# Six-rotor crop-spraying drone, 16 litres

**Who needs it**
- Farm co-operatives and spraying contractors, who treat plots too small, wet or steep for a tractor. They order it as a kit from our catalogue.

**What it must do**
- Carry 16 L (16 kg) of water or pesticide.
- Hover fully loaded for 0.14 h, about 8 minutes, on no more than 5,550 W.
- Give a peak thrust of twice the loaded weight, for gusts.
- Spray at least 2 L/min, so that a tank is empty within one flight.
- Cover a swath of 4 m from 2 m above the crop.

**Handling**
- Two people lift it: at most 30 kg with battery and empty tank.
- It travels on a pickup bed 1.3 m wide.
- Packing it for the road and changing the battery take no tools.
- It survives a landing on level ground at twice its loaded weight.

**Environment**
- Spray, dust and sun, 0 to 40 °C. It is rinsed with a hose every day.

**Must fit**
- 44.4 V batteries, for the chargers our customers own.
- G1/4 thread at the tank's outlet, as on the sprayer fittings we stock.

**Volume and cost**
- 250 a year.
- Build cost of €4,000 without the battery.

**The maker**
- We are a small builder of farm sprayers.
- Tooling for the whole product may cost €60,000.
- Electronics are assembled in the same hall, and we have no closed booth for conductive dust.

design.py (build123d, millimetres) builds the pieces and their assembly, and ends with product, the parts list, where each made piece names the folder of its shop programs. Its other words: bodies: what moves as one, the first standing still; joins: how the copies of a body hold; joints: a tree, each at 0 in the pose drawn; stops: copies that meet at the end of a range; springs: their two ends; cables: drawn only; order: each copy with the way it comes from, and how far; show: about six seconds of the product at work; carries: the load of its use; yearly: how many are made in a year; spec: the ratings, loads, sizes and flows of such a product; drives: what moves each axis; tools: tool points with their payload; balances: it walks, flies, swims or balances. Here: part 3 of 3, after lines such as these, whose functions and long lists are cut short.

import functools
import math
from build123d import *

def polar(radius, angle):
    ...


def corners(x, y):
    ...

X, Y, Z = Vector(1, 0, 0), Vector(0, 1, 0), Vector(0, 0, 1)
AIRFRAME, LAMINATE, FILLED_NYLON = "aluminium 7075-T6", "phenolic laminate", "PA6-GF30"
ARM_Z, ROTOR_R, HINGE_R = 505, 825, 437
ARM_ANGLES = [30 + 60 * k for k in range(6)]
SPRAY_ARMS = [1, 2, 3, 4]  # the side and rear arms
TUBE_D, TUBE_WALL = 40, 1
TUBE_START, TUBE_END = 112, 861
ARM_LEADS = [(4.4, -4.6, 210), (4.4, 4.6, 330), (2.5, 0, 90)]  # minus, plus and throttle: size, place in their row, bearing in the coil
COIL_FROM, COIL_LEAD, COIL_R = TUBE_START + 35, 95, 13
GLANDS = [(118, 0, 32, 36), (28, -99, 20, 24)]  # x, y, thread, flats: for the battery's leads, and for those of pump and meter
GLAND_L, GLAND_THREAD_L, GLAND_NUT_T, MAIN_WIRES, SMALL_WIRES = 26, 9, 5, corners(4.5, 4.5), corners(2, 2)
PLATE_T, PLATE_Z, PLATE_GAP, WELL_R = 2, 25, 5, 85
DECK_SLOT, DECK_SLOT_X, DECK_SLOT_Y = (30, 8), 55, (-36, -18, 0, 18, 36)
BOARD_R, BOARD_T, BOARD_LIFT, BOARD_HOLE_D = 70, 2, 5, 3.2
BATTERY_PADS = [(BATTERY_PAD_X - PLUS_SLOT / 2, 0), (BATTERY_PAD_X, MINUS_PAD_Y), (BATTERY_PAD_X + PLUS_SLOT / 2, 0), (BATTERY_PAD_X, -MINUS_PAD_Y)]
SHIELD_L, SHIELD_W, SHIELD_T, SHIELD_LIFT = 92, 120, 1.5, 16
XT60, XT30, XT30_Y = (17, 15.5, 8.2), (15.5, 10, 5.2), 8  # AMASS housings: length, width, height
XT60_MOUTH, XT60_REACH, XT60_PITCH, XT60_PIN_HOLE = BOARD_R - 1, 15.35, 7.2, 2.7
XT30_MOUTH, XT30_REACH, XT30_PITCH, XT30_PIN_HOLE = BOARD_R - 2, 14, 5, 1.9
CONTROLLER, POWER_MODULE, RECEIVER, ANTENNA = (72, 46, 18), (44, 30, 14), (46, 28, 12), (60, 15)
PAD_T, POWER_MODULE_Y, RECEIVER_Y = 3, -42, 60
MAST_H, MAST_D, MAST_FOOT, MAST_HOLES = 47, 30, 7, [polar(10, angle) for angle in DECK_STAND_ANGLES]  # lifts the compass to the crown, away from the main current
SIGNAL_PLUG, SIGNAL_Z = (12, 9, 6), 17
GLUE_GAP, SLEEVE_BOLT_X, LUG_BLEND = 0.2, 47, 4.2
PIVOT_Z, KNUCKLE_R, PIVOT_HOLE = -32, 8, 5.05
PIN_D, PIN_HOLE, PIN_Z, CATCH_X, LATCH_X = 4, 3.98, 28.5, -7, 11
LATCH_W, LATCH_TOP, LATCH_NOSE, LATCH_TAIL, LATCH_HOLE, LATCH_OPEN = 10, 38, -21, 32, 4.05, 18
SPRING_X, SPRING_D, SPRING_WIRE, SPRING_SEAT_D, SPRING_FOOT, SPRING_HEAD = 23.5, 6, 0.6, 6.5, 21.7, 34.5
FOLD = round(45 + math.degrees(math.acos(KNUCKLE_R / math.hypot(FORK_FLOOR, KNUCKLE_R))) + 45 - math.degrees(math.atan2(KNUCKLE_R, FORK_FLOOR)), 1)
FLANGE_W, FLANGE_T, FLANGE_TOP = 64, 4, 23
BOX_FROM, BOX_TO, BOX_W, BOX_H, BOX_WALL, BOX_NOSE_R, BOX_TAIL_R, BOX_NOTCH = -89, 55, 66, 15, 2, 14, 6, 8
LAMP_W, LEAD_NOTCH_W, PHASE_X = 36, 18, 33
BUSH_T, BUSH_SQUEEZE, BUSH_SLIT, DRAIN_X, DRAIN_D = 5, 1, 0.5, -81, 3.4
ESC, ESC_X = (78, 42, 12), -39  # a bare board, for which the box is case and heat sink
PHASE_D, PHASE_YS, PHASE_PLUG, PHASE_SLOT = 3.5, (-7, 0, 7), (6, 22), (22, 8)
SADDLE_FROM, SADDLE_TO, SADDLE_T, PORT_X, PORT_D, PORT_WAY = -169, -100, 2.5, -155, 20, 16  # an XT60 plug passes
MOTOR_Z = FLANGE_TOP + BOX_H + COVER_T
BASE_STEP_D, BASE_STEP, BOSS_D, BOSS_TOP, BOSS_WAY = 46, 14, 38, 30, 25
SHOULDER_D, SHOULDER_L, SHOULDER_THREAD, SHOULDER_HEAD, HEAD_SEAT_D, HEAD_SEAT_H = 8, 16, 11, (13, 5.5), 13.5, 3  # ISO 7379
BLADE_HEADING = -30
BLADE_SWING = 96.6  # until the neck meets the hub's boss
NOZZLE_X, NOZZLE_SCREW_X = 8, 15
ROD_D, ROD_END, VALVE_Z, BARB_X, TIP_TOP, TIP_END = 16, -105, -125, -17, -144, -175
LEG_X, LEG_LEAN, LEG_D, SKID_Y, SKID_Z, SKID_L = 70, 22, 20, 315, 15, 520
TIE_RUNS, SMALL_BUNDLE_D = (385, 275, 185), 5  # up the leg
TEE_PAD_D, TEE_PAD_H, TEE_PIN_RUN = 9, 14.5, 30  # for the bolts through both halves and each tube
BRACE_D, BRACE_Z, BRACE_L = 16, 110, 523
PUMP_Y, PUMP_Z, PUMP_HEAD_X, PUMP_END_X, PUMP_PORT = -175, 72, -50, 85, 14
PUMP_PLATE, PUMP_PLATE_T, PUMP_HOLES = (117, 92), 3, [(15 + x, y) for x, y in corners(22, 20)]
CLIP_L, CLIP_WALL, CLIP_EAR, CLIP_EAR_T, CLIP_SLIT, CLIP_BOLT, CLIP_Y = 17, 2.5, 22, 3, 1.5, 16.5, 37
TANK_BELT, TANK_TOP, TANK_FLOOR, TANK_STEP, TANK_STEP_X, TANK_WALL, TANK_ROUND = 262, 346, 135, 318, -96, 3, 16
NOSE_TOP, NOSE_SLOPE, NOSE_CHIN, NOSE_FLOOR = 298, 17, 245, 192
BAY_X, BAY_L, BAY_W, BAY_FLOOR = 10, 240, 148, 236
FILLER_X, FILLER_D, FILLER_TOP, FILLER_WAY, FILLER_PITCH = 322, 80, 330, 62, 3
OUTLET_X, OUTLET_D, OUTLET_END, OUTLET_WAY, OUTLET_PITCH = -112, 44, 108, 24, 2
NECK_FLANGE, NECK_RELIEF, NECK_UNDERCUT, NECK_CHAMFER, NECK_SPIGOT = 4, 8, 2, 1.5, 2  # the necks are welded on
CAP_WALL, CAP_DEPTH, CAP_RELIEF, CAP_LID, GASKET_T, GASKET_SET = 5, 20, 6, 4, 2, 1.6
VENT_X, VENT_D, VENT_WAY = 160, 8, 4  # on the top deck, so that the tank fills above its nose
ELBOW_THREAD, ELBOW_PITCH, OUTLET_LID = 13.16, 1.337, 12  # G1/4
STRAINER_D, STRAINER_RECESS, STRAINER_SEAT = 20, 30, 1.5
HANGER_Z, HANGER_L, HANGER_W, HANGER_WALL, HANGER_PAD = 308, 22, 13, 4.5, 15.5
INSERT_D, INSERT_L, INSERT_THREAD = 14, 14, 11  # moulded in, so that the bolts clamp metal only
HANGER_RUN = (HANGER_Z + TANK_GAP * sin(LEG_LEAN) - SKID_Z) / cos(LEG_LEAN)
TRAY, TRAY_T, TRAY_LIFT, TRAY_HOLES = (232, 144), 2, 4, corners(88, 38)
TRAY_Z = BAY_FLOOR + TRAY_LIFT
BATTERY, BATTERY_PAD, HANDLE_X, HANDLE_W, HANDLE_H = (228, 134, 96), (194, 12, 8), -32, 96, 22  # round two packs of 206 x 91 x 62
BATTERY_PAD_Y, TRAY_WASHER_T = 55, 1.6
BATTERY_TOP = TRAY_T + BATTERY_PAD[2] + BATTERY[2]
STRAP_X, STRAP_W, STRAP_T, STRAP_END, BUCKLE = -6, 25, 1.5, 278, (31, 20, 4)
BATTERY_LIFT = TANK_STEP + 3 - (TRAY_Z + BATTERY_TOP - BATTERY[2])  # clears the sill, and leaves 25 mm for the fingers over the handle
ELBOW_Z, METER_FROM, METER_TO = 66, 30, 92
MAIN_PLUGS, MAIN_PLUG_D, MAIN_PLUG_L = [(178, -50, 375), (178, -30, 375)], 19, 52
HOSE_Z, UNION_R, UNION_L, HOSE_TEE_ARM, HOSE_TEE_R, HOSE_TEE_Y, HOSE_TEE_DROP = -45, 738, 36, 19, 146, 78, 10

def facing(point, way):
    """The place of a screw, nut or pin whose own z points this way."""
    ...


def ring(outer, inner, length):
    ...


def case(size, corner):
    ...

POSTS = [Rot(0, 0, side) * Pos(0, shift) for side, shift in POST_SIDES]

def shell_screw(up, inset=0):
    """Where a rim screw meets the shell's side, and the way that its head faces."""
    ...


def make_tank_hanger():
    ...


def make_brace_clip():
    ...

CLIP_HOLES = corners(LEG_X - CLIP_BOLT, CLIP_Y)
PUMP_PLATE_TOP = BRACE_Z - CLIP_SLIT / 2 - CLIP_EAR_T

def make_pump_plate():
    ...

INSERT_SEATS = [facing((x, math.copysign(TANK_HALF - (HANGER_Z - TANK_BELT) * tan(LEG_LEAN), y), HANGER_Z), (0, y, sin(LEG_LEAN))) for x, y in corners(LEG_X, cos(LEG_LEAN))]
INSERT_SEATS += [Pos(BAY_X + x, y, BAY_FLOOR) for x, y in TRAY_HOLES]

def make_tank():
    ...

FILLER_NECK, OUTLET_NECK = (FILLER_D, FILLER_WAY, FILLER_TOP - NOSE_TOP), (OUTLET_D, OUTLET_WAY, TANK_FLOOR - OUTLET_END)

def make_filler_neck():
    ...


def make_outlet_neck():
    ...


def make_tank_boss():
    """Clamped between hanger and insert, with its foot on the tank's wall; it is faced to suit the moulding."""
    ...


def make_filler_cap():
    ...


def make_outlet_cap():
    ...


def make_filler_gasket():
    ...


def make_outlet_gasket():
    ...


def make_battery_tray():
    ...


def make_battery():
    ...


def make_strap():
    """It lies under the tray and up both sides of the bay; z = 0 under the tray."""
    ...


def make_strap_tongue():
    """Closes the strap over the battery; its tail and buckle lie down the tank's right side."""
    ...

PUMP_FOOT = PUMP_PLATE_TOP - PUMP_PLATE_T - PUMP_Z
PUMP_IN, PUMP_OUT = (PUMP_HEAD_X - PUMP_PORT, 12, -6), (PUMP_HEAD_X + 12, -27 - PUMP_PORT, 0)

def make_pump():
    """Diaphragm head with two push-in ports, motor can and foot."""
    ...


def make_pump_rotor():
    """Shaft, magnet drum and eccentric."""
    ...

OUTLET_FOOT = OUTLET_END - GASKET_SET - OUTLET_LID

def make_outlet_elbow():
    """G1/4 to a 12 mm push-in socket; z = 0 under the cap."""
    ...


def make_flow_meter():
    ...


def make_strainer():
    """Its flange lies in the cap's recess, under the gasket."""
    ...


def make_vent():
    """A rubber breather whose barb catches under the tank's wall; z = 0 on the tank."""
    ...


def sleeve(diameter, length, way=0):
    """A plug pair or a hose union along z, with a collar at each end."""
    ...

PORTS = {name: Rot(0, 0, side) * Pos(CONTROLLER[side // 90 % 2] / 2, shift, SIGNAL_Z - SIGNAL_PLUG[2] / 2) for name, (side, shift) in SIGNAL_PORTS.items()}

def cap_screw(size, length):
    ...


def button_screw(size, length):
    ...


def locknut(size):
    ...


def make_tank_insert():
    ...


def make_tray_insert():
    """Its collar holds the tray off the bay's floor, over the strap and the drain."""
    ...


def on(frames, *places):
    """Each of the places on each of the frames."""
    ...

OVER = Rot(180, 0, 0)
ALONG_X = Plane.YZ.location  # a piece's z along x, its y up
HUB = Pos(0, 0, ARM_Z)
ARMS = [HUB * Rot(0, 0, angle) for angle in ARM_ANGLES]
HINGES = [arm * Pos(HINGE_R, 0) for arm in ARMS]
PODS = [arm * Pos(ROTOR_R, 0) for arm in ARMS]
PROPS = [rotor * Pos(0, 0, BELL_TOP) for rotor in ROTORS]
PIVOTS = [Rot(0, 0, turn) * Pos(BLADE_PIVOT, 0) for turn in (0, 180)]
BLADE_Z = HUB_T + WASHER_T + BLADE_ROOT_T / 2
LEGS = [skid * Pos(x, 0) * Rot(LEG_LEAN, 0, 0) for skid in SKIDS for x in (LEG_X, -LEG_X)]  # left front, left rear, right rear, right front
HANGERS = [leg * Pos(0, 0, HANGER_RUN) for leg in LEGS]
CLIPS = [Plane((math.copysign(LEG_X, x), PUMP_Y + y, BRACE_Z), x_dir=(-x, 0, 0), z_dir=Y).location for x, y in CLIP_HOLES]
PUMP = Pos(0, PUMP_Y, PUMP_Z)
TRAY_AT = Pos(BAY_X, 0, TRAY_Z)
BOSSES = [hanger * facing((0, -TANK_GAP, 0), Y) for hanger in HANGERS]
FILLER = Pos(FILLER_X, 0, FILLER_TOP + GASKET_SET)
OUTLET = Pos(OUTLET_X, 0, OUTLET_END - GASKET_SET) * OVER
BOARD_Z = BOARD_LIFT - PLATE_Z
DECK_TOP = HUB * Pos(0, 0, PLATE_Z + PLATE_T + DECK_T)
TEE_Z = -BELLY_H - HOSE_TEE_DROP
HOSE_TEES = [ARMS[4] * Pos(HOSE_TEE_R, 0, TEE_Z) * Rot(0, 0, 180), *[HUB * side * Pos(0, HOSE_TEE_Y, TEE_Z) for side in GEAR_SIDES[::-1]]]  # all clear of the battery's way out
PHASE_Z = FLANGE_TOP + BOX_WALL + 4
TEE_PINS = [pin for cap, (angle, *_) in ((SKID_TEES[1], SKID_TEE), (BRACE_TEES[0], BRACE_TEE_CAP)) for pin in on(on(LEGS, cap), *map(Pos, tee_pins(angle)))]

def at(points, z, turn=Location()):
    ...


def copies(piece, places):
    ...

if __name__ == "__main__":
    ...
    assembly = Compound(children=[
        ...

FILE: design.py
        *copies(locknut(3), on(TEE_PINS, Pos(0, 0, -TEE_PAD_H) * OVER)),  # Tee nut
        *copies(make_brace_clip(), CLIPS),  # Brace clip
        *copies(cap_screw(3, 16), on([Pos(0, PUMP_Y)], *at(CLIP_HOLES, BRACE_Z + CLIP_SLIT / 2 + CLIP_EAR_T))),  # Clip bolt
        *copies(locknut(3), on([Pos(0, PUMP_Y)], *at(CLIP_HOLES, PUMP_PLATE_TOP - PUMP_PLATE_T, OVER))),  # Clip nut
        Pos(0, PUMP_Y, PUMP_PLATE_TOP - PUMP_PLATE_T) * make_pump_plate(),  # Pump plate-1
        PUMP * make_pump(),  # Pump-1
        PUMP * make_pump_rotor(),  # Pump rotor-1
        *copies(button_screw(4, 12), on([Pos(0, PUMP_Y)], *at(PUMP_HOLES, PUMP_PLATE_TOP))),  # Pump screw
        Pos() * make_tank(),  # Tank-1
        Pos(FILLER_X, 0, NOSE_TOP) * make_filler_neck(),  # Filler neck-1
        Pos(OUTLET_X, 0, TANK_FLOOR) * OVER * make_outlet_neck(),  # Outlet neck-1
        *copies(make_tank_boss(), BOSSES),  # Tank boss
        *copies(make_tank_insert(), INSERT_SEATS[:4]),  # Tank insert
        *copies(make_tray_insert(), INSERT_SEATS[4:]),  # Tray insert
        *copies(make_tank_hanger(), HANGERS),  # Tank hanger
        *copies(button_screw(6, 65), on(HANGERS, facing((0, HANGER_PAD, 0), Y))),  # Tank bolt
        FILLER * make_filler_cap(),  # Filler cap-1
        FILLER * Pos(0, 0, -GASKET_T) * make_filler_gasket(),  # Filler gasket-1
        Pos(VENT_X, 0, TANK_TOP) * make_vent(),  # Vent-1
        OUTLET * make_outlet_cap(),  # Outlet cap-1
        OUTLET * Pos(0, 0, -GASKET_T) * make_outlet_gasket(),  # Outlet gasket-1
        OUTLET * Pos(0, 0, STRAINER_SEAT) * OVER * make_strainer(),  # Strainer-1
        Pos(OUTLET_X, 0, OUTLET_FOOT) * make_outlet_elbow(),  # Outlet elbow-1
        Pos(OUTLET_X, 0, ELBOW_Z) * make_flow_meter(),  # Flow meter-1
        TRAY_AT * make_battery_tray(),  # Battery tray-1
        *copies(ring(18, 6.4, TRAY_WASHER_T), on([TRAY_AT], *at(TRAY_HOLES, TRAY_T))),  # Tray washer
        *copies(button_screw(6, 12), on([TRAY_AT], *at(TRAY_HOLES, TRAY_T + TRAY_WASHER_T))),  # Tray screw
        *copies(case(BATTERY_PAD, 1), on([TRAY_AT], *at([(0, BATTERY_PAD_Y), (0, -BATTERY_PAD_Y)], TRAY_T))),  # Battery pad
        TRAY_AT * Pos(0, 0, BATTERY_TOP - BATTERY[2]) * make_battery(),  # Battery-1
        TRAY_AT * Pos(STRAP_X, 0) * make_strap(),  # Battery strap-1
        TRAY_AT * Pos(STRAP_X, 0) * make_strap_tongue(),  # Strap tongue-1
        Pos(*MAIN_PLUGS[0]) * ALONG_X * sleeve(MAIN_PLUG_D, MAIN_PLUG_L),  # Plus plug-1
        Pos(*MAIN_PLUGS[1]) * ALONG_X * sleeve(MAIN_PLUG_D, MAIN_PLUG_L),  # Minus plug-1
    ])


# ================================================================ Product
def spot(frame, *point):
    return [round(v, 3) for v in (frame * Pos(*point)).position]


def aim(frame, way):
    return [round(v, 5) for v in (frame * Pos(*Vector(way).normalized())).position - frame.position]


def nth(name, k, each=1):
    """The copies of a piece that belong to arm, leg or nozzle k."""
    return [f"{name}-{k * each + i + 1}" for i in range(each)]


def one(name, k):
    return f"{name}-{k + 1}"


def every(name, count):
    return nth(name, 0, count)


def blades(k):
    return nth("Blade CW" if k % 2 else "Blade CCW", k // 2, 2)


def put(names, way=None, travel=0, frame=Location()):
    step = {"put": [names] if isinstance(names, str) else names}
    return {**step, "from": aim(frame, way), "travel": travel} if way else step


def made(name, material, finish, **more):
    return {name: {"folder": name.lower().replace(" ", "_"), "material": material, "finish": finish, **more}}


def bought(name, sold_as, finish=None, material=None, grams=None, **more):
    return {name: {key: value for key, value in dict(bought=sold_as, finish=finish, material=material, grams=grams, **more).items() if value}}


def thread(male, size, pitch, start, end):
    return {"male": male, "d": size, "pitch": pitch, "from": list(start), "to": list(end)}


ALLOY, EXTRUDED, STAINLESS = "aluminium 6061-T6", "aluminium 6063-T6", "stainless steel 303"
ANODISED, GRAPHITE, CARBON, BLACK, WHITE = "#2b2a30 anodised aluminium", "#45434d anodised aluminium", "#45434d plastic", "black plastic", "white plastic"
PUMP_NAME = "brushless pump motor 44 V 60 W with driver and diaphragm head, 5 L/min"
BATTERY_NAME = "LiPo battery 44.4 V 22 Ah (two 6S packs in one hard case) with protection, fuse and thermistor"
NOZZLE_NAME = "flat-fan spray nozzle 110-015 with drip valve and screen"
MOTOR_NAME = "frameless outrunner motor 9612, 120 rpm/V, 44 V 2400 W"
STANDARD = {"Shell screw": "ISO7380 M3x10", "Plate screw": "ISO7380 M3x10", "Root clamp screw": "ISO4762 M4x35", "Frame screw": "ISO4762 M4x12", "Board screw": "ISO7380 M3x16", "Shield screw": "ISO7380 M3x8",
            "Sleeve bolt": "ISO4762 M3x50", "Sleeve nut": "ISO10511 M3", "Catch pin": "ISO2338 4x20", "Latch pin": "ISO2338 4x20", "Root pin": "ISO2338 4x8", "Locating screw": "ISO7380 M4x8", "Mast screw": "ISO7380 M3x8",
            "Pinch screw": "ISO4762 M4x12", "Cover screw": "ISO7380 M3x8", "Motor screw": "ISO4762 M4x30", "Retainer screw": "ISO7380 M5x12", "Hub screw": "ISO4762 M3x25", "Nut washer": "ISO7089 M6",
            "Blade nut": "ISO7040 M6", "Nozzle screw": "ISO7380 M3x8", "Socket screw": "ISO4762 M4x10", "Leg bolt": "ISO7380 M4x35", "Leg nut": "ISO10511 M4", "Tee screw": "TAPPING 2.9x13",
            "Tee bolt": "ISO7380 M3x35", "Tee nut": "ISO10511 M3", "Clip bolt": "ISO4762 M3x16", "Clip nut": "ISO10511 M3", "Pump screw": "ISO7380 M4x12", "Tank bolt": "ISO7380 M6x65", "Tray screw": "ISO7380 M6x12"}

# Every screw in tapped metal gets thread locker, which the joins leave out
# The outer tube is bonded with the hinge shut, on a jig that pins both tubes' locating holes in one plane within 0.15 degrees; its sleeve bolt is tightened on the jig.
# Pinch screws take 0.6 N m and tank bolts 4 N m; a blade nut is set until its blade just holds its own weight.
# A hinge nut is set to a drag of 7 N m (2.6 kN): an unlatched arm stays where it is left, and never falls onto its stop.

pieces = {
    **made("Canopy", "ASA", WHITE), **made("Lower shell", "ASA", WHITE), **made("Root seal", "rubber EPDM", "black rubber"),
    **made("Bottom plate", AIRFRAME, GRAPHITE), **made("Ring plate", AIRFRAME, GRAPHITE), **made("Deck", LAMINATE, CARBON),
    **made("Rim post", ALLOY, ANODISED), **made("Root saddle", EXTRUDED, ANODISED), **made("Root cap", EXTRUDED, ANODISED),
    **made("Power board", "FR4", "green plastic"), **made("Shield plate", "aluminium 5052-H32", "aluminium"),
    **made("Inner tube", AIRFRAME, GRAPHITE), **made("Outer tube", AIRFRAME, GRAPHITE),
    **made("Hinge fork", ALLOY, ANODISED), **made("Hinge tongue", ALLOY, ANODISED), **made("Latch", ALLOY, ANODISED), **made("Latch spring", "stainless steel 304", "stainless steel"),
    **made("Cable saddle", "rubber EPDM", "#38353f rubber"), **made("Motor clamp", EXTRUDED, ANODISED), **made("Controller box", ALLOY, ANODISED), **made("Box cover", ALLOY, ANODISED),
    **made("Lead bush", "rubber EPDM", "black rubber"), **made("Port bung", "rubber EPDM", "black rubber"), **made("Root bung", "rubber EPDM", "black rubber"),
    **made("Phase bush", "rubber EPDM", "black rubber"), **made("Root bush", ALLOY, "aluminium"),
    **made("Motor base", ALLOY, ANODISED), **made("Motor bell", ALLOY, ANODISED), **made("Motor shaft", STAINLESS, "stainless steel"), **made("Retainer", STAINLESS, "stainless steel"),
    **made("Bearing spacer", STAINLESS, "stainless steel"),
    **made("Prop hub", ALLOY, ANODISED), **made("Hub plate", ALLOY, ANODISED), **made("Blade CCW", FILLED_NYLON, CARBON), **made("Blade CW", FILLED_NYLON, CARBON),
    **made("Nozzle root", "rubber EPDM", "black rubber"), **made("Nozzle rod", LAMINATE, CARBON),
    **made("Leg socket", ALLOY, ANODISED), **made("Leg", AIRFRAME, GRAPHITE), **made("Skid", AIRFRAME, GRAPHITE), **made("Brace", AIRFRAME, GRAPHITE), **made("Skid sleeve", "foam", "#45434d rubber"),
    **made("Skid tee cap", FILLED_NYLON, BLACK), **made("Skid tee seat", FILLED_NYLON, BLACK), **made("Brace tee cap", FILLED_NYLON, BLACK), **made("Brace tee seat", FILLED_NYLON, BLACK),
    **made("Brace clip", EXTRUDED, ANODISED), **made("Pump plate", LAMINATE, CARBON), **made("Tank hanger", EXTRUDED, ANODISED), **made("Tank boss", ALLOY, ANODISED),
    **made("Tank", "HDPE", WHITE),
    **made("Filler neck", "HDPE", WHITE, threads=[thread(True, FILLER_D, FILLER_PITCH, (0, 0, FILLER_NECK[2] - NECK_CHAMFER), (0, 0, NECK_RELIEF))]),
    **made("Outlet neck", "HDPE", WHITE, threads=[thread(True, OUTLET_D, OUTLET_PITCH, (0, 0, OUTLET_NECK[2] - NECK_CHAMFER), (0, 0, NECK_RELIEF))]),
    **made("Filler cap", "HDPE", BLACK, threads=[thread(False, FILLER_D, FILLER_PITCH, (0, 0, -CAP_DEPTH), (0, 0, -CAP_RELIEF))]),
    **made("Outlet cap", "HDPE", WHITE, threads=[thread(False, OUTLET_D, OUTLET_PITCH, (0, 0, -CAP_DEPTH), (0, 0, -CAP_RELIEF)), thread(False, ELBOW_THREAD, ELBOW_PITCH, (0, 0, OUTLET_LID), (0, 0, STRAINER_SEAT))]),
    **made("Filler gasket", "rubber FKM", "black rubber"), **made("Outlet gasket", "rubber FKM", "black rubber"), **made("Battery tray", LAMINATE, CARBON),
    **{name: {"bought": size, "finish": "stainless steel"} for name, size in STANDARD.items()},
    **bought("Hinge bolt", "ISO4762 M5x50", "zinc steel"), **bought("Hinge nut", "ISO7040 M5", "zinc steel"),  # class 10.9, for a hand that leans on the folded stop
    **bought("Bearing outer ring", "BEARING 6001"), **bought("Bearing inner ring", "BEARING 6001"),
    **bought("Brake washer", "fibre friction washer 5.3 x 15 x 1", "#5a3a2a plastic", LAMINATE, 0.2), **bought("Thrust bush", "plain spacer 5.1 x 10 x 12", "stainless steel", STAINLESS, 5.4),
    **bought("Spring washer", "conical spring washer DIN 6796, 5 mm", "zinc steel", "spring steel", 0.7),
    **bought("Blade bolt", "shoulder screw ISO 7379, 8 x 16 with M6", "stainless steel", STAINLESS, 14, threads=[thread(True, 6, 1, (0, 0, -SHOULDER_L), (0, 0, -SHOULDER_L - SHOULDER_THREAD))]),
    **bought("Blade bush", "wrapped bronze bush 8 x 10 x 8", "bronze", "phosphor bronze", 2), **bought("Friction washer", "nylon washer 8.4 x 16 x 1", WHITE, "PA6", 0.2),
    **bought("Retainer pin", "stainless dowel pin 1.5 x 5", "stainless steel", STAINLESS, 0.07), **bought("Wedge washer", "pair of wedge-locking washers for M5, 9 x 1.8", "stainless steel", STAINLESS, 0.6),

    **bought("Tank insert", "closed-end knurled insert M6, 14 x 14, for rotational moulding", "brass", "brass C360", 15, threads=[thread(False, 6, 1, (0, 0, 0), (0, 0, -INSERT_THREAD))]),
    **bought("Tray insert", "closed-end knurled insert M6, 14 x 14 with a 4 mm collar, for rotational moulding", "brass", "brass C360", 20, threads=[thread(False, 6, 1, (0, 0, TRAY_LIFT), (0, 0, TRAY_LIFT - INSERT_THREAD))]),
    **bought("Deck standoff", "round standoff M3 x 50", "#b3261e anodised aluminium", ALLOY, 3, threads=[thread(False, 3, 0.5, (0, 0, 0), (0, 0, 2 * PLATE_Z))]),
    **bought("Board standoff", "hexagon standoff M3 x 16", BLACK, "PA6", 0.5, threads=[thread(False, 3, 0.5, (0, 0, 0), (0, 0, SHIELD_LIFT))]),
    **bought("Board spacer", "hexagon standoff M3 x 5", "brass", "brass C360", 0.8, threads=[thread(False, 3, 0.5, (0, 0, 0), (0, 0, BOARD_LIFT))]),  # makes a stud of its screw
    **bought("Arm socket", "XT60PW-F board socket 60 A", "yellow plastic", "PA6", 4), **bought("Arm plug", "XT60-M plug 60 A", "yellow plastic", "PA6", 4),
    **bought("Small socket", "XT30PW-F board socket 30 A", "yellow plastic", "PA6", 1), **bought("Small plug", "XT30-M plug 30 A", "yellow plastic", "PA6", 1),
    **bought("Plus plug", "anti-spark plug pair with a 12 mm contact, 250 A and 400 A peak, red", "red plastic", "PA6", 45),
    **bought("Minus plug", "plug pair with a 12 mm contact, 250 A and 400 A peak, black", BLACK, "PA6", 45),
    **bought("Phase plug", "sleeved bullet plug pair 4 mm, 70 A", BLACK, "brass C360", 2), **bought("Signal plug", "keyed signal plug, 4 pins", WHITE, "PA6", 0.3),
    **bought("Damping pad", "self-adhesive damping pad 66 x 40 x 3", "grey rubber", "foam", 2),
    **bought("Flight controller", "spraying flight controller module 5 V 3 W with gyroscopes, accelerometers, barometer and a gate on its six throttle outputs, worked by the receiver's stop wire", "aluminium", ALLOY, 87),
    **bought("Power module", "power module 44 V to 5 V 3 A with fuse and voltage sensor", ANODISED, ALLOY, 40),
    **bought("Receiver", "radio receiver module 2.4 GHz, 12 channels and a switched stop output, 5 V 0.5 W", BLACK, "ABS", 18),
    **bought("Satellite antenna", "GNSS and compass module 5 V 0.5 W", BLACK, "ABS", 45),
    **bought("Antenna mast", "plastic antenna stand 47 mm", BLACK, "PA6", 12, threads=[thread(False, 3, 0.5, (x, y, 0), (x, y, MAST_FOOT)) for x, y in MAST_HOLES]),
    **bought("Speed controller", "caseless coated brushless speed controller 44 V 80 A, its capacitors lying flat", "#1c1c1c plastic", ALLOY, 95),
    **bought("Lamp", "potted LED lamp 5 V 0.5 W, green", "#2fd08a plastic", "PC", 4),
    **bought("Stator", MOTOR_NAME, "copper", "electrical steel M270-35A", 330), **bought("Magnet ring", MOTOR_NAME, "steel", "mild steel S235", 98),
    **bought("Arm end plug", "rubber tube plug 40", "black rubber", "rubber EPDM", 5), **bought("Skid plug", "rubber tube plug 20", "black rubber", "rubber EPDM", 2),
    **bought("Battery gland", "cable gland M32 x 1.5 with a 4 x 7 mm insert", BLACK, "PA6", 26, threads=[thread(True, GLANDS[0][2], 1.5, (0, 0, 0), (0, 0, GLAND_THREAD_L))]),
    **bought("Pump gland", "cable gland M20 x 1.5 with a slit 4 x 2 mm insert, which lets plugs pass", BLACK, "PA6", 10, threads=[thread(True, GLANDS[1][2], 1.5, (0, 0, 0), (0, 0, GLAND_THREAD_L))]),
    **bought("Battery gland nut", "gland locknut M32 x 1.5", BLACK, "PA6", 3, threads=[thread(False, GLANDS[0][2], 1.5, (0, 0, 0), (0, 0, GLAND_NUT_T))]),
    **bought("Pump gland nut", "gland locknut M20 x 1.5", BLACK, "PA6", 1.5, threads=[thread(False, GLANDS[1][2], 1.5, (0, 0, 0), (0, 0, GLAND_NUT_T))]),
    **bought("Hose tie", "cable tie 3.6 x 140", BLACK, "PA6", 0.4, flexible=True), **bought("Lead tie", "cable tie 3.6 x 140", BLACK, "PA6", 0.4, flexible=True),
    **bought("Seam seal", "T-section EPDM seal 7 x 3, cut to length", "white rubber", "rubber EPDM", 1.6), **bought("Saddle tape", "self-adhesive PVC tape 38 wide", "#38353f plastic", "PVC", 3, flexible=True),
    **bought("Shell washer", "silicone sealing washer 3 x 7 x 2", "white rubber", "silicone", 0.1), **bought("Tee pad", "self-adhesive foam pad 16 x 10", "black rubber", "foam", 0.1),
    **bought("Battery pad", "self-adhesive foam strip 194 x 12 x 8", "black rubber", "foam", 3), **bought("Tray washer", "large washer 6.4 x 18 x 1.6", "stainless steel", STAINLESS, 2.8),
    **bought("Nozzle body", NOZZLE_NAME, BLACK, FILLED_NYLON, 24), **bought("Nozzle tip", NOZZLE_NAME, "#19b98a plastic", "acetal (POM)", 12),
    **bought("Hose union", "push-in hose union 8 mm", "#2c3570 plastic", "acetal (POM)", 8), **bought("Hose tee", "push-in hose tee 8 mm with a mounting foot", BLACK, "PBT-GF30", 12),
    **bought("Outlet elbow", "swivelling push-in elbow G1/4 to 12 mm with captive O-ring", "#2c3570 plastic", "acetal (POM)", 28, threads=[thread(True, ELBOW_THREAD, ELBOW_PITCH, (0, 0, 0), (0, 0, 8))]),
    **bought("Flow meter", "turbine flow sensor 0.3 to 6 L/min, 5 V, with a 12 mm stem and push-in outlet", "#55555c plastic", "acetal (POM)", 30),
    **bought("Strainer", "flanged thimble strainer 20 x 30, 50 mesh", WHITE, "PP", 3), **bought("Vent", "splash-proof breather plug for an 8 mm hole", "white rubber", "silicone", 1),
    **bought("Pump", PUMP_NAME, BLACK, "PP-GF30", 320, threads=[thread(False, 4, 0.7, (x, y, PUMP_FOOT), (x, y, PUMP_FOOT - 11)) for x, y in PUMP_HOLES]),
    **bought("Pump rotor", PUMP_NAME, "stainless steel", STAINLESS, 70),
    **bought("Battery", BATTERY_NAME, "#2f7fe0 plastic", "ABS", 6100),
    **bought("Battery strap", "hook-and-loop strap 25 x 350", "black fabric", "fabric", 8, flexible=True),
    **bought("Strap tongue", "hook-and-loop strap 25 x 300 with a buckle", "black fabric", "fabric", 10, flexible=True),
}

bodies = {"frame": ["Bottom plate-1"], "pump rotor": ["Pump rotor-1"]}
joints = [{"name": "pump", "type": "hinge", "on": "frame", "moves": "pump rotor", "at": spot(PUMP, 0, 0, 0), "axis": [1, 0, 0]}]
drives = [{"joint": "pump", "by": ["Pump-1", "Pump rotor-1"], "rated": 0.15, "peak": 0.3, "speed": 21000}]
joins, stops, springs, order = [], [], [], []
# Before an arm is folded, its rotor is turned across it and both blades are laid back along it.
PARKED = [(angle + 90 - BLADE_HEADING + 180) % 360 - 180 for angle in ARM_ANGLES]
LAID_BACK = {"a": 88, "b": -88}
SPIN = [1, -1] * 3

for k, (hinge, pod, prop) in enumerate(zip(HINGES, PODS, PROPS)):
    arm, latch, rotor, fold = f"arm {k + 1}", f"latch {k + 1}", f"rotor {k + 1}", f"fold {k + 1}"
    own = functools.partial(one, k=k)
    sleeve_bolts, sleeve_nuts, washers = nth("Sleeve bolt", k, 2), nth("Sleeve nut", k, 2), nth("Friction washer", k, 4)
    outer_rings, inner_rings = nth("Bearing outer ring", k, 2), nth("Bearing inner ring", k, 2)
    phase_plugs, bushes = nth("Phase plug", k, 3), nth("Blade bush", k, 2)
    bodies[arm] = [*map(own, ["Hinge tongue", "Outer tube", "Latch pin", "Cable saddle", "Port bung", "Saddle tape", "Arm end plug", "Motor clamp", "Locating screw", "Controller box", "Speed controller", "Lamp", "Lead bush",
                              "Box cover", "Phase bush", "Motor base", "Stator", "Latch spring"]),
                   sleeve_bolts[1], sleeve_nuts[1], *outer_rings, *phase_plugs, *nth("Pinch screw", k, 2), *nth("Cover screw", k, 2), *nth("Motor screw", k, 4)]
    bodies[latch] = [own("Latch")]
    bodies[rotor] = [*map(own, ["Motor bell", "Magnet ring", "Motor shaft", "Bearing spacer", "Retainer", "Retainer pin", "Wedge washer", "Retainer screw", "Prop hub", "Hub plate"]),
                     *inner_rings, *washers, *nth("Hub screw", k, 4), *nth("Blade bolt", k, 2), *nth("Nut washer", k, 2), *nth("Blade nut", k, 2)]
    joints += [
        {"name": fold, "type": "hinge", "on": "frame", "moves": arm, "at": spot(hinge, 0, 0, PIVOT_Z), "axis": aim(hinge, Y), "range": [0, FOLD],
         "after": {latch: LATCH_OPEN, rotor: PARKED[k], **{f"blade {k + 1}{side}": turn for side, turn in LAID_BACK.items()}}, "holds_by": [own("Latch"), own("Catch pin")]},
        {"name": latch, "type": "hinge", "on": arm, "moves": latch, "at": spot(hinge, LATCH_X, 0, PIN_Z), "axis": aim(hinge, Y), "range": [0, LATCH_OPEN]},
        {"name": rotor, "type": "hinge", "on": arm, "moves": rotor, "at": spot(prop, 0, 0, 0), "axis": [0, 0, 1]},
    ]
    stops += [{"joint": fold, "at": end, "between": [own("Hinge tongue"), own("Hinge fork")]} for end in (0, FOLD)]
    stops += [{"joint": latch, "at": 0, "between": [own("Latch"), own("Catch pin")]}, {"joint": latch, "at": LATCH_OPEN, "between": [own("Latch"), own("Hinge tongue")]}]
    springs.append({"copy": own("Latch spring"), "from": [arm, spot(hinge, SPRING_X, 0, SPRING_FOOT)], "to": [latch, spot(hinge, SPRING_X, 0, SPRING_HEAD)]})
    drives.append({"joint": rotor, "by": [own("Stator"), own("Magnet ring")], "rated": 2.5, "peak": 5.5, "speed": 25200})
    for side, pivot, copy, bush, washer in zip("ab", PIVOTS, blades(k), bushes, washers[1::2]):
        name = f"blade {k + 1}{side}"
        bodies[name] = [copy, bush]
        joins.append([bush, copy, "press"])
        order.append({"group": name, "steps": [put(copy), put(bush, Z, 12)]})
        joints.append({"name": name, "type": "hinge", "on": rotor, "moves": name, "at": spot(prop * pivot, 0, 0, BLADE_Z), "axis": [0, 0, 1], "range": [-BLADE_SWING, BLADE_SWING], "holds_by": [washer, copy]})
        stops += [{"joint": name, "at": end, "between": [copy, own("Prop hub")]} for end in (-BLADE_SWING, BLADE_SWING)]
    joins += [[own(a), own(b), how] for a, b, how in [
        ("Inner tube", "Hinge fork", "glue"), ("Outer tube", "Hinge tongue", "glue"), ("Catch pin", "Hinge fork", "press"), ("Latch pin", "Hinge tongue", "press"), ("Root seal", "Inner tube", "press"),
        ("Cable saddle", "Outer tube", "glue"), ("Arm end plug", "Outer tube", "press"), ("Motor clamp", "Outer tube", "clamp"), ("Speed controller", "Controller box", "glue"), ("Lamp", "Controller box", "glue"),
        ("Lead bush", "Controller box", "glue"), ("Port bung", "Cable saddle", "press"), ("Root bung", "Inner tube", "press"), ("Root pin", "Root saddle", "press"), ("Retainer pin", "Retainer", "press"), ("Saddle tape", "Outer tube", "glue"),
        ("Phase bush", "Box cover", "press"), ("Stator", "Motor base", "glue"), ("Magnet ring", "Motor bell", "glue"), ("Motor shaft", "Motor bell", "press"), ("Arm plug", "Arm socket", "press")]]
    joins += [[half, own("Inner tube"), "clamp"] for half in (own("Root saddle"), own("Root cap"))] + [[own("Arm socket"), "Power board-1", "solder"], [own("Seam seal"), "Lower shell-1", "glue"]]
    joins += [[race, own("Motor base"), "press"] for race in outer_rings] + [[bullet, own("Speed controller"), "solder"] for bullet in phase_plugs]
    move = functools.partial(put, frame=hinge)
    nozzle = []
    if k in SPRAY_ARMS:
        n = SPRAY_ARMS.index(k)
        root, stem, body, tip, union = (one(name, n) for name in ("Nozzle root", "Nozzle rod", "Nozzle body", "Nozzle tip", "Hose union"))
        # The union hangs in its two hoses, and the tip is turned so that its fan lies across the flight; both are listed with the arm
        bodies[arm] += [root, stem, body, tip, union, *nth("Root bush", n, 2), *nth("Nozzle screw", n, 2)]
        joins += [[stem, root, "press"], [body, stem, "glue"]]
        nozzle = [put(root, -Z, 10), put(nth("Root bush", n, 2), -Z, 35), put(nth("Nozzle screw", n, 2), -Z, 40), put(stem, -Z, 35), put([body, tip], -Z, 25)]
    order += [
        {"group": arm, "steps": [
            put(own("Hinge fork")), move(own("Catch pin"), -Y, 25), move(own("Inner tube"), -X, 55), move(sleeve_bolts[0], -Y, 55), move(sleeve_nuts[0], Y, 10), move(own("Root seal"), -X, 80),
            move(own("Hinge tongue"), X, 25), put(own("Brake washer"), -Z, 20), move(own("Thrust bush"), -Y, 15), move(own("Spring washer"), -Y, 10),
            move(own("Hinge bolt"), -Y, 55), move(own("Hinge nut"), Y, 15), move(own("Outer tube"), X, 55), move(sleeve_bolts[1], -Y, 55), move(sleeve_nuts[1], Y, 10),
            put(own("Latch spring"), Z, 20), put(own("Latch"), Z, 20), move(own("Latch pin"), -Y, 25), put(own("Cable saddle"), Z, 25), {"put": [own("Saddle tape")], "in_place": "wound"}, move(own("Arm end plug"), X, 15)]},
        {"group": f"saddle {k + 1}", "steps": [put(own("Root saddle")), put(own("Root pin"), -Z, 12)]},
        {"group": f"bell {k + 1}", "steps": [put(own("Motor bell")), put(own("Magnet ring"), -Z, 25), put(own("Motor shaft"), Z, 45)]},
        {"group": f"motor {k + 1}", "steps": [
            put(own("Motor base")), put([outer_rings[0], inner_rings[0]], -Z, 20), put(own("Bearing spacer"), Z, 20), put([outer_rings[1], inner_rings[1]], Z, 15), put(own("Stator"), Z, 25),
            put(f"@bell {k + 1}", Z, 35), put(own("Retainer"), -Z, 10), put(own("Retainer pin"), -Z, 10), put(own("Wedge washer"), -Z, 10), put(own("Retainer screw"), -Z, 20)]},
        {"group": f"controller {k + 1}", "steps": [put(own("Speed controller")), move(phase_plugs, X, 10)]},
        # The cover comes with the motor, whose leads pass through its slot and are plugged in as it slides shut
        {"group": f"pod {k + 1}", "steps": [
            put(own("Controller box")), put(f"@controller {k + 1}", Z, 20), put([own("Lamp"), own("Lead bush")], Z, 15), put(own("Box cover"), Z, 10), put(own("Phase bush"), Z, 10),
            put(f"@motor {k + 1}", Z, 20), put(own("Motor clamp"), -Z, 10), put(nth("Motor screw", k, 4), -Z, 60), put(nth("Cover screw", k, 2), Z, 15), *nozzle]},
        {"group": f"propeller {k + 1}", "steps": [
            put(own("Prop hub")), put(nth("Blade bolt", k, 2), -Z, 35), put(washers[0::2], Z, 28), put([f"@blade {k + 1}{side}" for side in "ab"], Z, 28), put(washers[1::2], Z, 20), put(own("Hub plate"), Z, 18),
            put(nth("Nut washer", k, 2), Z, 14), put(nth("Blade nut", k, 2), Z, 12)]},
    ]

joins += [[a, b, how] for a, b, how in [
    ("Damping pad-1", "Shield plate-1", "glue"), ("Flight controller-1", "Damping pad-1", "glue"), ("Power module-1", "Shield plate-1", "glue"), ("Receiver-1", "Deck-1", "glue"),
    ("Satellite antenna-1", "Antenna mast-1", "glue"), ("Filler neck-1", "Tank-1", "weld"), ("Outlet neck-1", "Tank-1", "weld"), ("Battery pad-1", "Battery tray-1", "glue"), ("Battery pad-2", "Battery tray-1", "glue"), ("Vent-1", "Tank-1", "press"), ("Flow meter-1", "Outlet elbow-1", "press"),
    ("Strap tongue-1", "Battery strap-1", "sew"), ("Battery strap-1", "Battery tray-1", "tie")]]
joins += [[lead, "Flight controller-1", "press"] for lead in every("Signal plug", len(PORTS))]
joins += [["Tank-1", copy, "overmould"] for copy in every("Tank insert", 4) + every("Tray insert", 4)]
joins += [[tie, leg, "tie"] for name, leg in (("Hose tie", "Leg-3"), ("Lead tie", "Leg-4")) for tie in every(name, 3)]
joins += [[one("Tee pad", k), to, "glue"] for k in range(3) for to in ("Lower shell-1", one("Hose tee", k))]
for k in range(2):
    joins += [[one("Small socket", k), "Power board-1", "solder"], [one("Small plug", k), one("Small socket", k), "press"]]
    joins += [[end, one("Skid", k), "press"] for end in nth("Skid sleeve", k, 2) + nth("Skid plug", k, 2)]
BRACE_OF = [0, 1, 1, 0]  # the front or the rear one, for each leg and each clip
for k in range(4):
    joins += [[one("Leg", k), one("Leg socket", k), "glue"], [one("Brace clip", k), one("Brace", BRACE_OF[k]), "clamp"]]
    joins += [[one(half, k), held, "clamp"] for half in ("Skid tee cap", "Skid tee seat") for held in (one("Leg", k), one("Skid", k // 2))]
    joins += [[one(half, k), held, "clamp"] for half in ("Brace tee cap", "Brace tee seat") for held in (one("Leg", k), one("Brace", BRACE_OF[k]))]


def brace_tee(k, *brace):
    return [put(one("Brace tee seat", k), -X, 20, LEGS[k]), *brace, put(one("Brace tee cap", k), X, 20, LEGS[k]), put(nth("Tee screw", 4 + k, 2), X, 15, LEGS[k]),
            put(nth("Tee bolt", 4 + k, 2), X, 38, LEGS[k]), put(nth("Tee nut", 4 + k, 2), -X, 10, LEGS[k])]


def through_the_well(plugs, bearing):
    return {"put": plugs, "path": [[*polar(8, bearing), 0], [0, 0, 22], [*polar(-8, bearing), 0], [0, 0, 60]]}


def rim_screws(up):
    return [put(nth(name, k, 2)[up < 0], Z, 14, post * shell_screw(up)) for k, post in enumerate(POSTS) for name in ("Shell washer", "Shell screw")]


plate_screws, frame_screws = every("Plate screw", 18), every("Frame screw", 48)
order += [
    {"group": "board", "steps": [put("Power board-1"), put(every("Arm socket", 6) + every("Small socket", 2), Z, 10)]},
    {"group": "filler", "steps": [put("Filler cap-1"), put("Filler gasket-1", -Z, 25)]},
    {"group": "outlet", "steps": [put("Outlet cap-1"), put("Strainer-1", Z, 25), put("Outlet gasket-1", Z, 35), put("Outlet elbow-1", -Z, 12), put("Flow meter-1", -Y, 20)]},
    {"group": "tank", "steps": [
        put("Tank-1"), *[put(one("Tank insert", k), Z, 15, INSERT_SEATS[k]) for k in range(4)], put(every("Tray insert", 4), Z, 125),  # the inserts come moulded in
        put("Vent-1", Z, 10), put("Filler neck-1", Z, 10), put("Outlet neck-1", -Z, 10),
        put("Battery strap-1", Z, 115), put("Battery tray-1", Z, 115), put(every("Tray washer", 4) + every("Battery pad", 2), Z, 115), put(every("Tray screw", 4), Z, 120),
        put("@filler", Z, 30), put("@outlet", -Z, 40)]},
    {"group": "deck", "steps": [put("Deck-1"), put("Antenna mast-1", Z, 10), put(every("Mast screw", 3), -Z, 12), put(["Receiver-1", "Satellite antenna-1"], Z, 10)]},
    {"group": "front brace", "steps": [put("Brace-1"), put(["Brace clip-4"], -Y, 70), put(["Brace clip-1"], Y, 420)]},
    {"group": "rear brace", "steps": [put("Brace-2"), put(["Brace clip-3"], -Y, 70), put(["Brace clip-2"], Y, 420)]},
    {"group": "pump", "steps": [put("Pump plate-1"), put(["Pump-1", "Pump rotor-1"], -Z, 10), put(every("Pump screw", 4), Z, 15)]},
    put("Bottom plate-1"), put(every("Rim post", 6) + every("Deck standoff", 3), Z, 10), put(plate_screws[:9], -Z, 15),
    put(["Battery gland-1", "Pump gland-1"], -Z, 12), put(["Battery gland nut-1", "Pump gland nut-1"], Z, 10),
    put(every("Board screw", 4), -Z, 20), put(every("Board spacer", 4), Z, 15), put("@board", Z, 60), put(every("Board standoff", 4), Z, 10),
    put("Shield plate-1", Z, 40), put(every("Shield screw", 4), Z, 40), put(["Damping pad-1", "Power module-1"], Z, 40), put("Flight controller-1", Z, 40),
    put([f"@saddle {k + 1}" for k in range(6)], Z, 60), put(frame_screws[:24], -Z, 15), *[put(f"@arm {k + 1}", Z, 60) for k in range(6)], put(every("Root cap", 6), Z, 40),
    put(every("Root clamp screw", 12), Z, 40), put("Ring plate-1", Z, 20), put(frame_screws[24:] + plate_screws[9:15], Z, 15),
    put("Lower shell-1", -Z, 60), *rim_screws(-1),
    *[put(one("Leg socket", k), -Z, 40, LEGS[k]) for k in range(4)], put(every("Socket screw", 16), Z, 75), put(every("Tee pad", 3), -Z, 10), put(every("Hose tee", 3), -Z, 10),
    *[step for k, leg in enumerate(LEGS) for step in (put(one("Leg", k), -Z, 45, leg), put(one("Leg bolt", k), X, 38, leg), put(one("Leg nut", k), -X, 12, leg), put(one("Tank hanger", k), -Z, 345, leg))],
    *brace_tee(1, {"put": ["@rear brace"], "path": [[30, 0, 0], [0, 0, -120]]}), *brace_tee(3, {"put": ["@front brace"], "path": [[-30, 0, 0], [0, 0, -120]]}), *brace_tee(0), *brace_tee(2),
    put("@pump", -Z, 30), put(every("Clip bolt", 4), Z, 20), put(every("Clip nut", 4), -Z, 10),
    *[step for k, leg in enumerate(LEGS[::2]) for step in (
        put(nth("Skid tee seat", k, 2), -Y, 20, leg), put(one("Skid", k), Y, 25, leg), put(nth("Skid tee cap", k, 2), Y, 20, leg), put(nth("Tee screw", k, 4), Y, 15, leg),
        put(nth("Tee bolt", k, 4), Y, 38, leg), put(nth("Tee nut", k, 4), -Y, 10, leg),
        *[put(nth(name, k, 2)[end], way, travel, leg) for name, travel in (("Skid sleeve", 170), ("Skid plug", 15)) for end, way in enumerate((X, -X))])],
    *[step for k in range(6) for step in (put(f"@pod {k + 1}", X, 105, ARMS[k]), put(one("Locating screw", k), -Z, 15), put(nth("Pinch screw", k, 2), -Z, 30))],
    # Each pod's leads are drawn through its arm with their plugs on, coiled at the root, and sealed with the slit bungs
    put(every("Port bung", 6), Z, 10), *[step for k, angle in enumerate(ARM_ANGLES) for step in (put(one("Root bung", k), -X, 10, ARMS[k]), through_the_well([one("Arm plug", k)], angle))],
    put("@tank", -X, 620), *[step for k, leg in enumerate(LEGS) for step in (put(one("Tank boss", k), Z, 30, leg), put(one("Tank bolt", k), Y, 70, leg))],
    put(every("Hose union", 4), -Z, 20), {"put": every("Hose tie", 3) + every("Lead tie", 3), "in_place": "tied"},
    through_the_well(every("Small plug", 2), 180), *[put(one("Signal plug", k), X, 10, port) for k, port in enumerate(PORTS.values())],
    put("@deck", Z, 15), put(plate_screws[15:], Z, 15), put(every("Seam seal", 6), Z, 10),
    put("Canopy-1", Z, 100), *rim_screws(1),
    put([f"@propeller {k + 1}" for k in range(6)], Z, 20), put(every("Hub screw", 24), Z, 30),
    # The main plugs hang on their leads, and the hoses and leads are laid as their ends come in
    {"put": ["Battery-1"], "path": [[0, 0, BATTERY_LIFT], [-340, 0, 0]]}, {"put": ["Strap tongue-1"], "in_place": "tied"}, put(["Plus plug-1", "Minus plug-1"], X, 30),
]


def way(body, frame, *points):
    """Points of a cable, each (x, y, z, direction) in that frame."""
    return [[body, spot(frame, *point[:3]), aim(frame, point[3])] for point in points]


def cable(size, finish, *runs):
    return {"d": size, "finish": finish, "through": [point for run in runs for point in run]}


def coil(phase):
    """Through the root's bung, and two turns inside the inner tube, which draw straight as the arm folds."""
    turns = [(COIL_FROM + COIL_LEAD * k / 4, phase + 90 * k) for k in range(1, 9)]
    return [(x, *polar(COIL_R, phase), X) for x in (TUBE_START, TUBE_START + BUSH_T)] + [(x, *polar(COIL_R, angle), (COIL_LEAD, *polar(2 * math.pi * COIL_R, angle + 90))) for x, angle in turns]


def port(name, toward=X):
    """Where a lead leaves its plug on the flight controller, or enters it."""
    return way("frame", HUB * PORTS[name], (SIGNAL_PLUG[0] - 4, 0, SIGNAL_PLUG[2] / 2, toward))


# Supply rails, and what each feeds:
#   44.4 V, 125 A in loaded hover and 360 A for five seconds: battery with its fuse - 250 A plugs (the hard stop) - two 8 AWG leads a pole - power board
#     six rotors, each 20.5 A for 7 kg at 3,000 rpm and 60 A for 13.6 kg at 4,200 rpm, which takes 35 V of the 37 V that the pack then gives:
#       XT60 - two 12 AWG wires in the arm - 80 A speed controller - three bullet plugs - stator
#     pump, 1.5 A: 5 A fuse - XT30 - two 20 AWG wires down the right front leg - the pump's own driver
#     power module, 0.2 A: 2 A fuse - XT30 - two 20 AWG wires
#   5 V, 3 A: power module - flight controller - receiver, satellite antenna and flow meter, each by its own lead and keyed plug
#   5 V from each speed controller: its lamp
#   Throttle: flight controller - a screened lead with a keyed plug to each speed controller, and one to the pump
#   Stop: radio switch - receiver - the fourth wire of its lead - the gate on the flight controller's six throttle outputs
RED, DARK, GREY, HOSE = "red rubber", "black rubber", "grey rubber", "#e9ecdc plastic"
WORLD = Location()
PLUG_Z, PLUG_END = BOARD_Z + BOARD_T + XT60[2] / 2, XT60_MOUTH + XT60[0] - 4
SMALL_PLUG_END, SMALL_PLUG_Z = 4 - XT30_MOUTH - XT30[0], BOARD_Z + BOARD_T + XT30[2] / 2
NOTCH_Z, ESC_END = FLANGE_TOP + BOX_H - BOX_NOTCH / 2, ESC_X + ESC[0] / 2
cables = []
for k, (frame, pod) in enumerate(zip(ARMS, PODS)):
    arm = f"arm {k + 1}"
    starts = [way("frame", frame, (PLUG_END, side * XT60_PITCH / 2, PLUG_Z, X)) for side in (-1, 1)] + [port(arm)]
    for start, (size, y, phase) in zip(starts, ARM_LEADS):
        cables.append(cable(size, DARK, start, way("frame", frame, *coil(phase), (HINGE_R - SLEEVE_BOLT_X, y, -7, X)), way(arm, frame, (HINGE_R + SLEEVE_BOLT_X, y, -7, X)),
                            way(arm, pod, (PORT_X - 30, y, -7, X), (PORT_X, y, (TUBE_D + BUSH_T) / 2, Z), (PORT_X + 26, y, 52, X), (BOX_FROM - 1, y, NOTCH_Z, X), (ESC_X - ESC[0] / 2, y, NOTCH_Z, X))))
    cables += [cable(PHASE_D, DARK, way(arm, pod, (ESC_END + PHASE_PLUG[1], y, PHASE_Z, X), (PHASE_X, y, MOTOR_Z, Z), (PHASE_X, y, MOTOR_Z + BASE_STEP, Z))) for y in PHASE_YS]
    cables += [cable(1.5, colour, way(arm, pod, (ESC_END, y, NOTCH_Z, X), (BOX_TO - 7, y, NOTCH_Z, X))) for colour, y in ((RED, 13), (DARK, 15))]

# The four battery leads run as one bundle, each plus between two minus, so that little of their field reaches the compass
GLAND_TOP, GLAND_MOUTH = GLAND_THREAD_L - PLATE_Z - PLATE_T, -PLATE_Z - PLATE_T - GLAND_L
for k, ((dx, dy), (pad_x, pad_y)) in enumerate(zip(MAIN_WIRES, BATTERY_PADS)):
    colour, (x, y, z), hole = (RED, DARK)[k % 2], MAIN_PLUGS[k % 2], GLANDS[0][0] + dx
    loop, end, swing = (ARM_Z + GLAND_MOUTH - z) / 3, x + MAIN_PLUG_L / 2, 9 * (k == 0)  # one lead crosses outside its neighbour
    start, rise = BAY_X + 100 + dx, z - dx - TRAY_Z - BATTERY_TOP
    cables += [cable(7, colour, way("frame", WORLD, (start, y, TRAY_Z + BATTERY_TOP, Z), (start + rise, y, z - dx, X), (x - MAIN_PLUG_L / 2, y, z - dx, X))),
               cable(7, colour, way("frame", WORLD, (end, y, z - dx, X), (end + loop + dx + swing, y + 2 * swing, z + loop, (0, swing, 14)), (end, y + 4 * swing, z + 2 * loop + dx, -X),
                                  (GLANDS[0][0] + loop, dy, z + 2 * loop + dx, -X)),
                     way("frame", HUB, (hole, dy, GLAND_MOUTH, Z), (hole, dy, GLAND_TOP, Z), ((hole + pad_x) / 2, dy, GLAND_TOP + (hole - pad_x) / 2, -X), (pad_x, pad_y, BOARD_Z + BOARD_T, -Z)))]


def tied_to(leg, bundle_d, x=0, y=0):
    """Down a leg through its three ties, bowing out past the tank's hanger."""
    high, *low = [(x - (LEG_D + bundle_d) / 2, y, run, -Z) for run in TIE_RUNS]
    return way("frame", leg, high, (high[0] - HANGER_WALL - 0.5, y, HANGER_RUN, -Z), *low)


def down_the_leg(wire):
    """One of four wires, through the small gland and down the front of the right front leg."""
    x, y = GLANDS[1][0] + SMALL_WIRES[wire][0], GLANDS[1][1] + SMALL_WIRES[wire][1]
    return way("frame", HUB, (x, y, GLAND_TOP, -Z), (x, y, GLAND_MOUTH, -Z), (x + 38, y - 15, -78, (1, -0.8, -0.5))) + tied_to(LEGS[3], SMALL_BUNDLE_D, *corners(1, 1)[wire])


def to_the_pump(wire):
    return down_the_leg(wire) + way("frame", PUMP, (PUMP_END_X + 24, 2.5 * wire - 47.5, 15, (0.1, 1, -0.7)), (PUMP_END_X, 2.5 * wire - 2.5, -12, -X))


for colour, shift, wire in ((RED, XT30_PITCH / 2, 2), (DARK, -XT30_PITCH / 2, 1)):  # plus is the pin on the left
    cables += [cable(2, colour, way("frame", HUB, (SMALL_PLUG_END, shift - XT30_Y, SMALL_PLUG_Z, -X), (-92 - shift, -30, -21, (0.2, -1, 0)), (-45, -78 - shift, -21, (1, -0.6, 0)),
                                    (-15, -88 - shift, -19, X), (4, -88 - shift, -19, X), (18, -94 - shift, -9, (1, -0.6, 0))), to_the_pump(wire)),
               cable(2, colour, way("frame", HUB, (SMALL_PLUG_END, XT30_Y + shift, SMALL_PLUG_Z, -X), (-89, XT30_Y + shift, -4, Z), (-70, shift - 12, 7, (0.6, -1, 0)), (-POWER_MODULE[0] / 2, POWER_MODULE_Y + shift, 7, X)))]
cables += [
    cable(2, GREY, port("pump"), way("frame", HUB, (29, -70, SIGNAL_Z, -Y)), to_the_pump(0)),
    cable(2, GREY, port("meter"), way("frame", HUB, (24, -72, SIGNAL_Z + 2, (0.2, -1, 0))), down_the_leg(3),
          way("frame", WORLD, (112, -200, 92, (0.1, 1, -0.2)), (70, -115, 92, -X), (-60, -75, 92, (-1, 0.4, 0)), (OUTLET_X, -58, ELBOW_Z + 11, -Z))),
    cable(2.5, GREY, way("frame", HUB, (POWER_MODULE[0] / 2, POWER_MODULE_Y, 7, X), (44, POWER_MODULE_Y, 7, X), (62, -24, 12, (0, 1, 0.2))), port("power", -X)),
    cable(2.5, GREY, way("frame", DECK_TOP, (ANTENNA[0] / 2, 0, MAST_H + 7, X), (DECK_SLOT_X + 3, 0, MAST_H - 21, -Z), (DECK_SLOT_X + 3, 2, -1, -Z)), port("antenna", -X)),
    cable(2.5, GREY, way("frame", DECK_TOP, (-RECEIVER[0] / 2, RECEIVER_Y, 7, -X), (-54, 40, 16, (-0.3, -1, 0)), (-DECK_SLOT_X - 5, DECK_SLOT_Y[3], -1, (0, -0.4, -1))), port("receiver", -X)),
]

# Hoses: tank - strainer - elbow - flow meter - 12 mm - pump - 8 mm up the right rear leg - three tees - four nozzles.
# The link from right to left runs round the front of the battery's handle.
LINK_X = 50
cables += [
    cable(12, HOSE, way("frame", WORLD, (OUTLET_X, -METER_TO, ELBOW_Z, -Y), (OUTLET_X, PUMP_Y + PUMP_IN[1] + PUMP_HEAD_X - PUMP_PORT - OUTLET_X, ELBOW_Z, -Y)), way("frame", PUMP, (*PUMP_IN, X))),
    cable(8, HOSE, way("frame", PUMP, (*PUMP_OUT, -Y), (-46, -96, 48, (0, 0.1, 1))), [[body, point, [-v for v in heading]] for body, point, heading in tied_to(LEGS[2], 8)[::-1]], way("frame", HOSE_TEES[0], (0, HOSE_TEE_ARM, 0, -Y))),
    cable(8, HOSE, way("frame", HOSE_TEES[0], (HOSE_TEE_ARM, 0, 0, X)), way("frame", HOSE_TEES[1], (0, HOSE_TEE_ARM, 0, -Y))),
    cable(8, HOSE, way("frame", HUB, (HOSE_TEE_ARM, -HOSE_TEE_Y, TEE_Z, X), *[(LINK_X, side * (HOSE_TEE_Y + HOSE_TEE_ARM - LINK_X), TEE_Z, Y) for side in (-1, 1)], (HOSE_TEE_ARM, HOSE_TEE_Y, TEE_Z, -X))),
]
feeds = [way("frame", HOSE_TEES[2], (0, HOSE_TEE_ARM, 0, Y)), *[way("frame", HUB, *[(x, side * HOSE_TEE_Y, TEE_Z, -X) for x in (-HOSE_TEE_ARM, -110)]) for side in (1, -1)], way("frame", HOSE_TEES[0], (-HOSE_TEE_ARM, 0, 0, -X))]
for k, feed in zip(SPRAY_ARMS, feeds):
    arm = f"arm {k + 1}"
    cables += [cable(8, HOSE, feed, way("frame", ARMS[k], (215, 0, HOSE_Z, X), (HINGE_R - 110, 0, HOSE_Z, X)), way(arm, ARMS[k], (HINGE_R + 110, 0, HOSE_Z, X), (UNION_R - UNION_L / 2, 0, HOSE_Z, X))),
               cable(8, HOSE, way(arm, ARMS[k], (UNION_R + UNION_L / 2, 0, HOSE_Z, X)), way(arm, PODS[k], (NOZZLE_X + BARB_X - 32, 0, HOSE_Z, X), (NOZZLE_X + BARB_X, 0, HOSE_Z - 32, -Z), (NOZZLE_X + BARB_X, 0, ROD_END, -Z)))]


def all_six(joint, values):
    return {f"{joint} {k + 1}": value for k, value in enumerate(values)}


def all_blades(share):
    return {f"blade {k + 1}{side}": share * turn for k in range(6) for side, turn in LAID_BACK.items()}


product = {
    "name": "Six-rotor crop spraying drone, 16 litres",
    "yearly": 250,
    "pieces": pieces,
    "bodies": bodies,
    "joins": joins,
    "joints": joints,
    "stops": stops,
    "springs": springs,
    "drives": drives,
    "tools": [{"on": "Tank-1", "at": [0, 0, TANK_BELT], "payload_kg": 16}],
    "balances": True,  # in flight, by its rotors; on the ground it stands on its skids
    "carries": [{"on": ["Tank-1"], "newtons": 157}],
    "cables": cables,
    "order": order,
    "show": [
        {"move": {**all_six("rotor", [turn * 1440 + park for turn, park in zip(SPIN, PARKED)]), "pump": 1800}, "seconds": 3, "steady": True},
        {"move": {**all_six("latch", [LATCH_OPEN] * 6), **all_blades(1)}, "seconds": 0.7},
        {"move": all_six("fold", [90] * 6), "seconds": 1.1},
        {"move": all_six("fold", [0] * 6), "seconds": 1.1},
        {"move": {**all_six("latch", [0] * 6), **all_blades(0)}, "seconds": 0.7},
    ],
    "spec": {"grams": 23000, "volts": 44.4, "watts": 5550, "run_hours": 0.14, "mates": [["Outlet cap-1", "G1/4"]],
             "flows": [{"of": "water", "bar": 0.02, "in": [OUTLET_X, 0, TANK_FLOOR + 60], "out": [OUTLET_X, 2 - METER_TO, ELBOW_Z], "bore": 6}]},
}
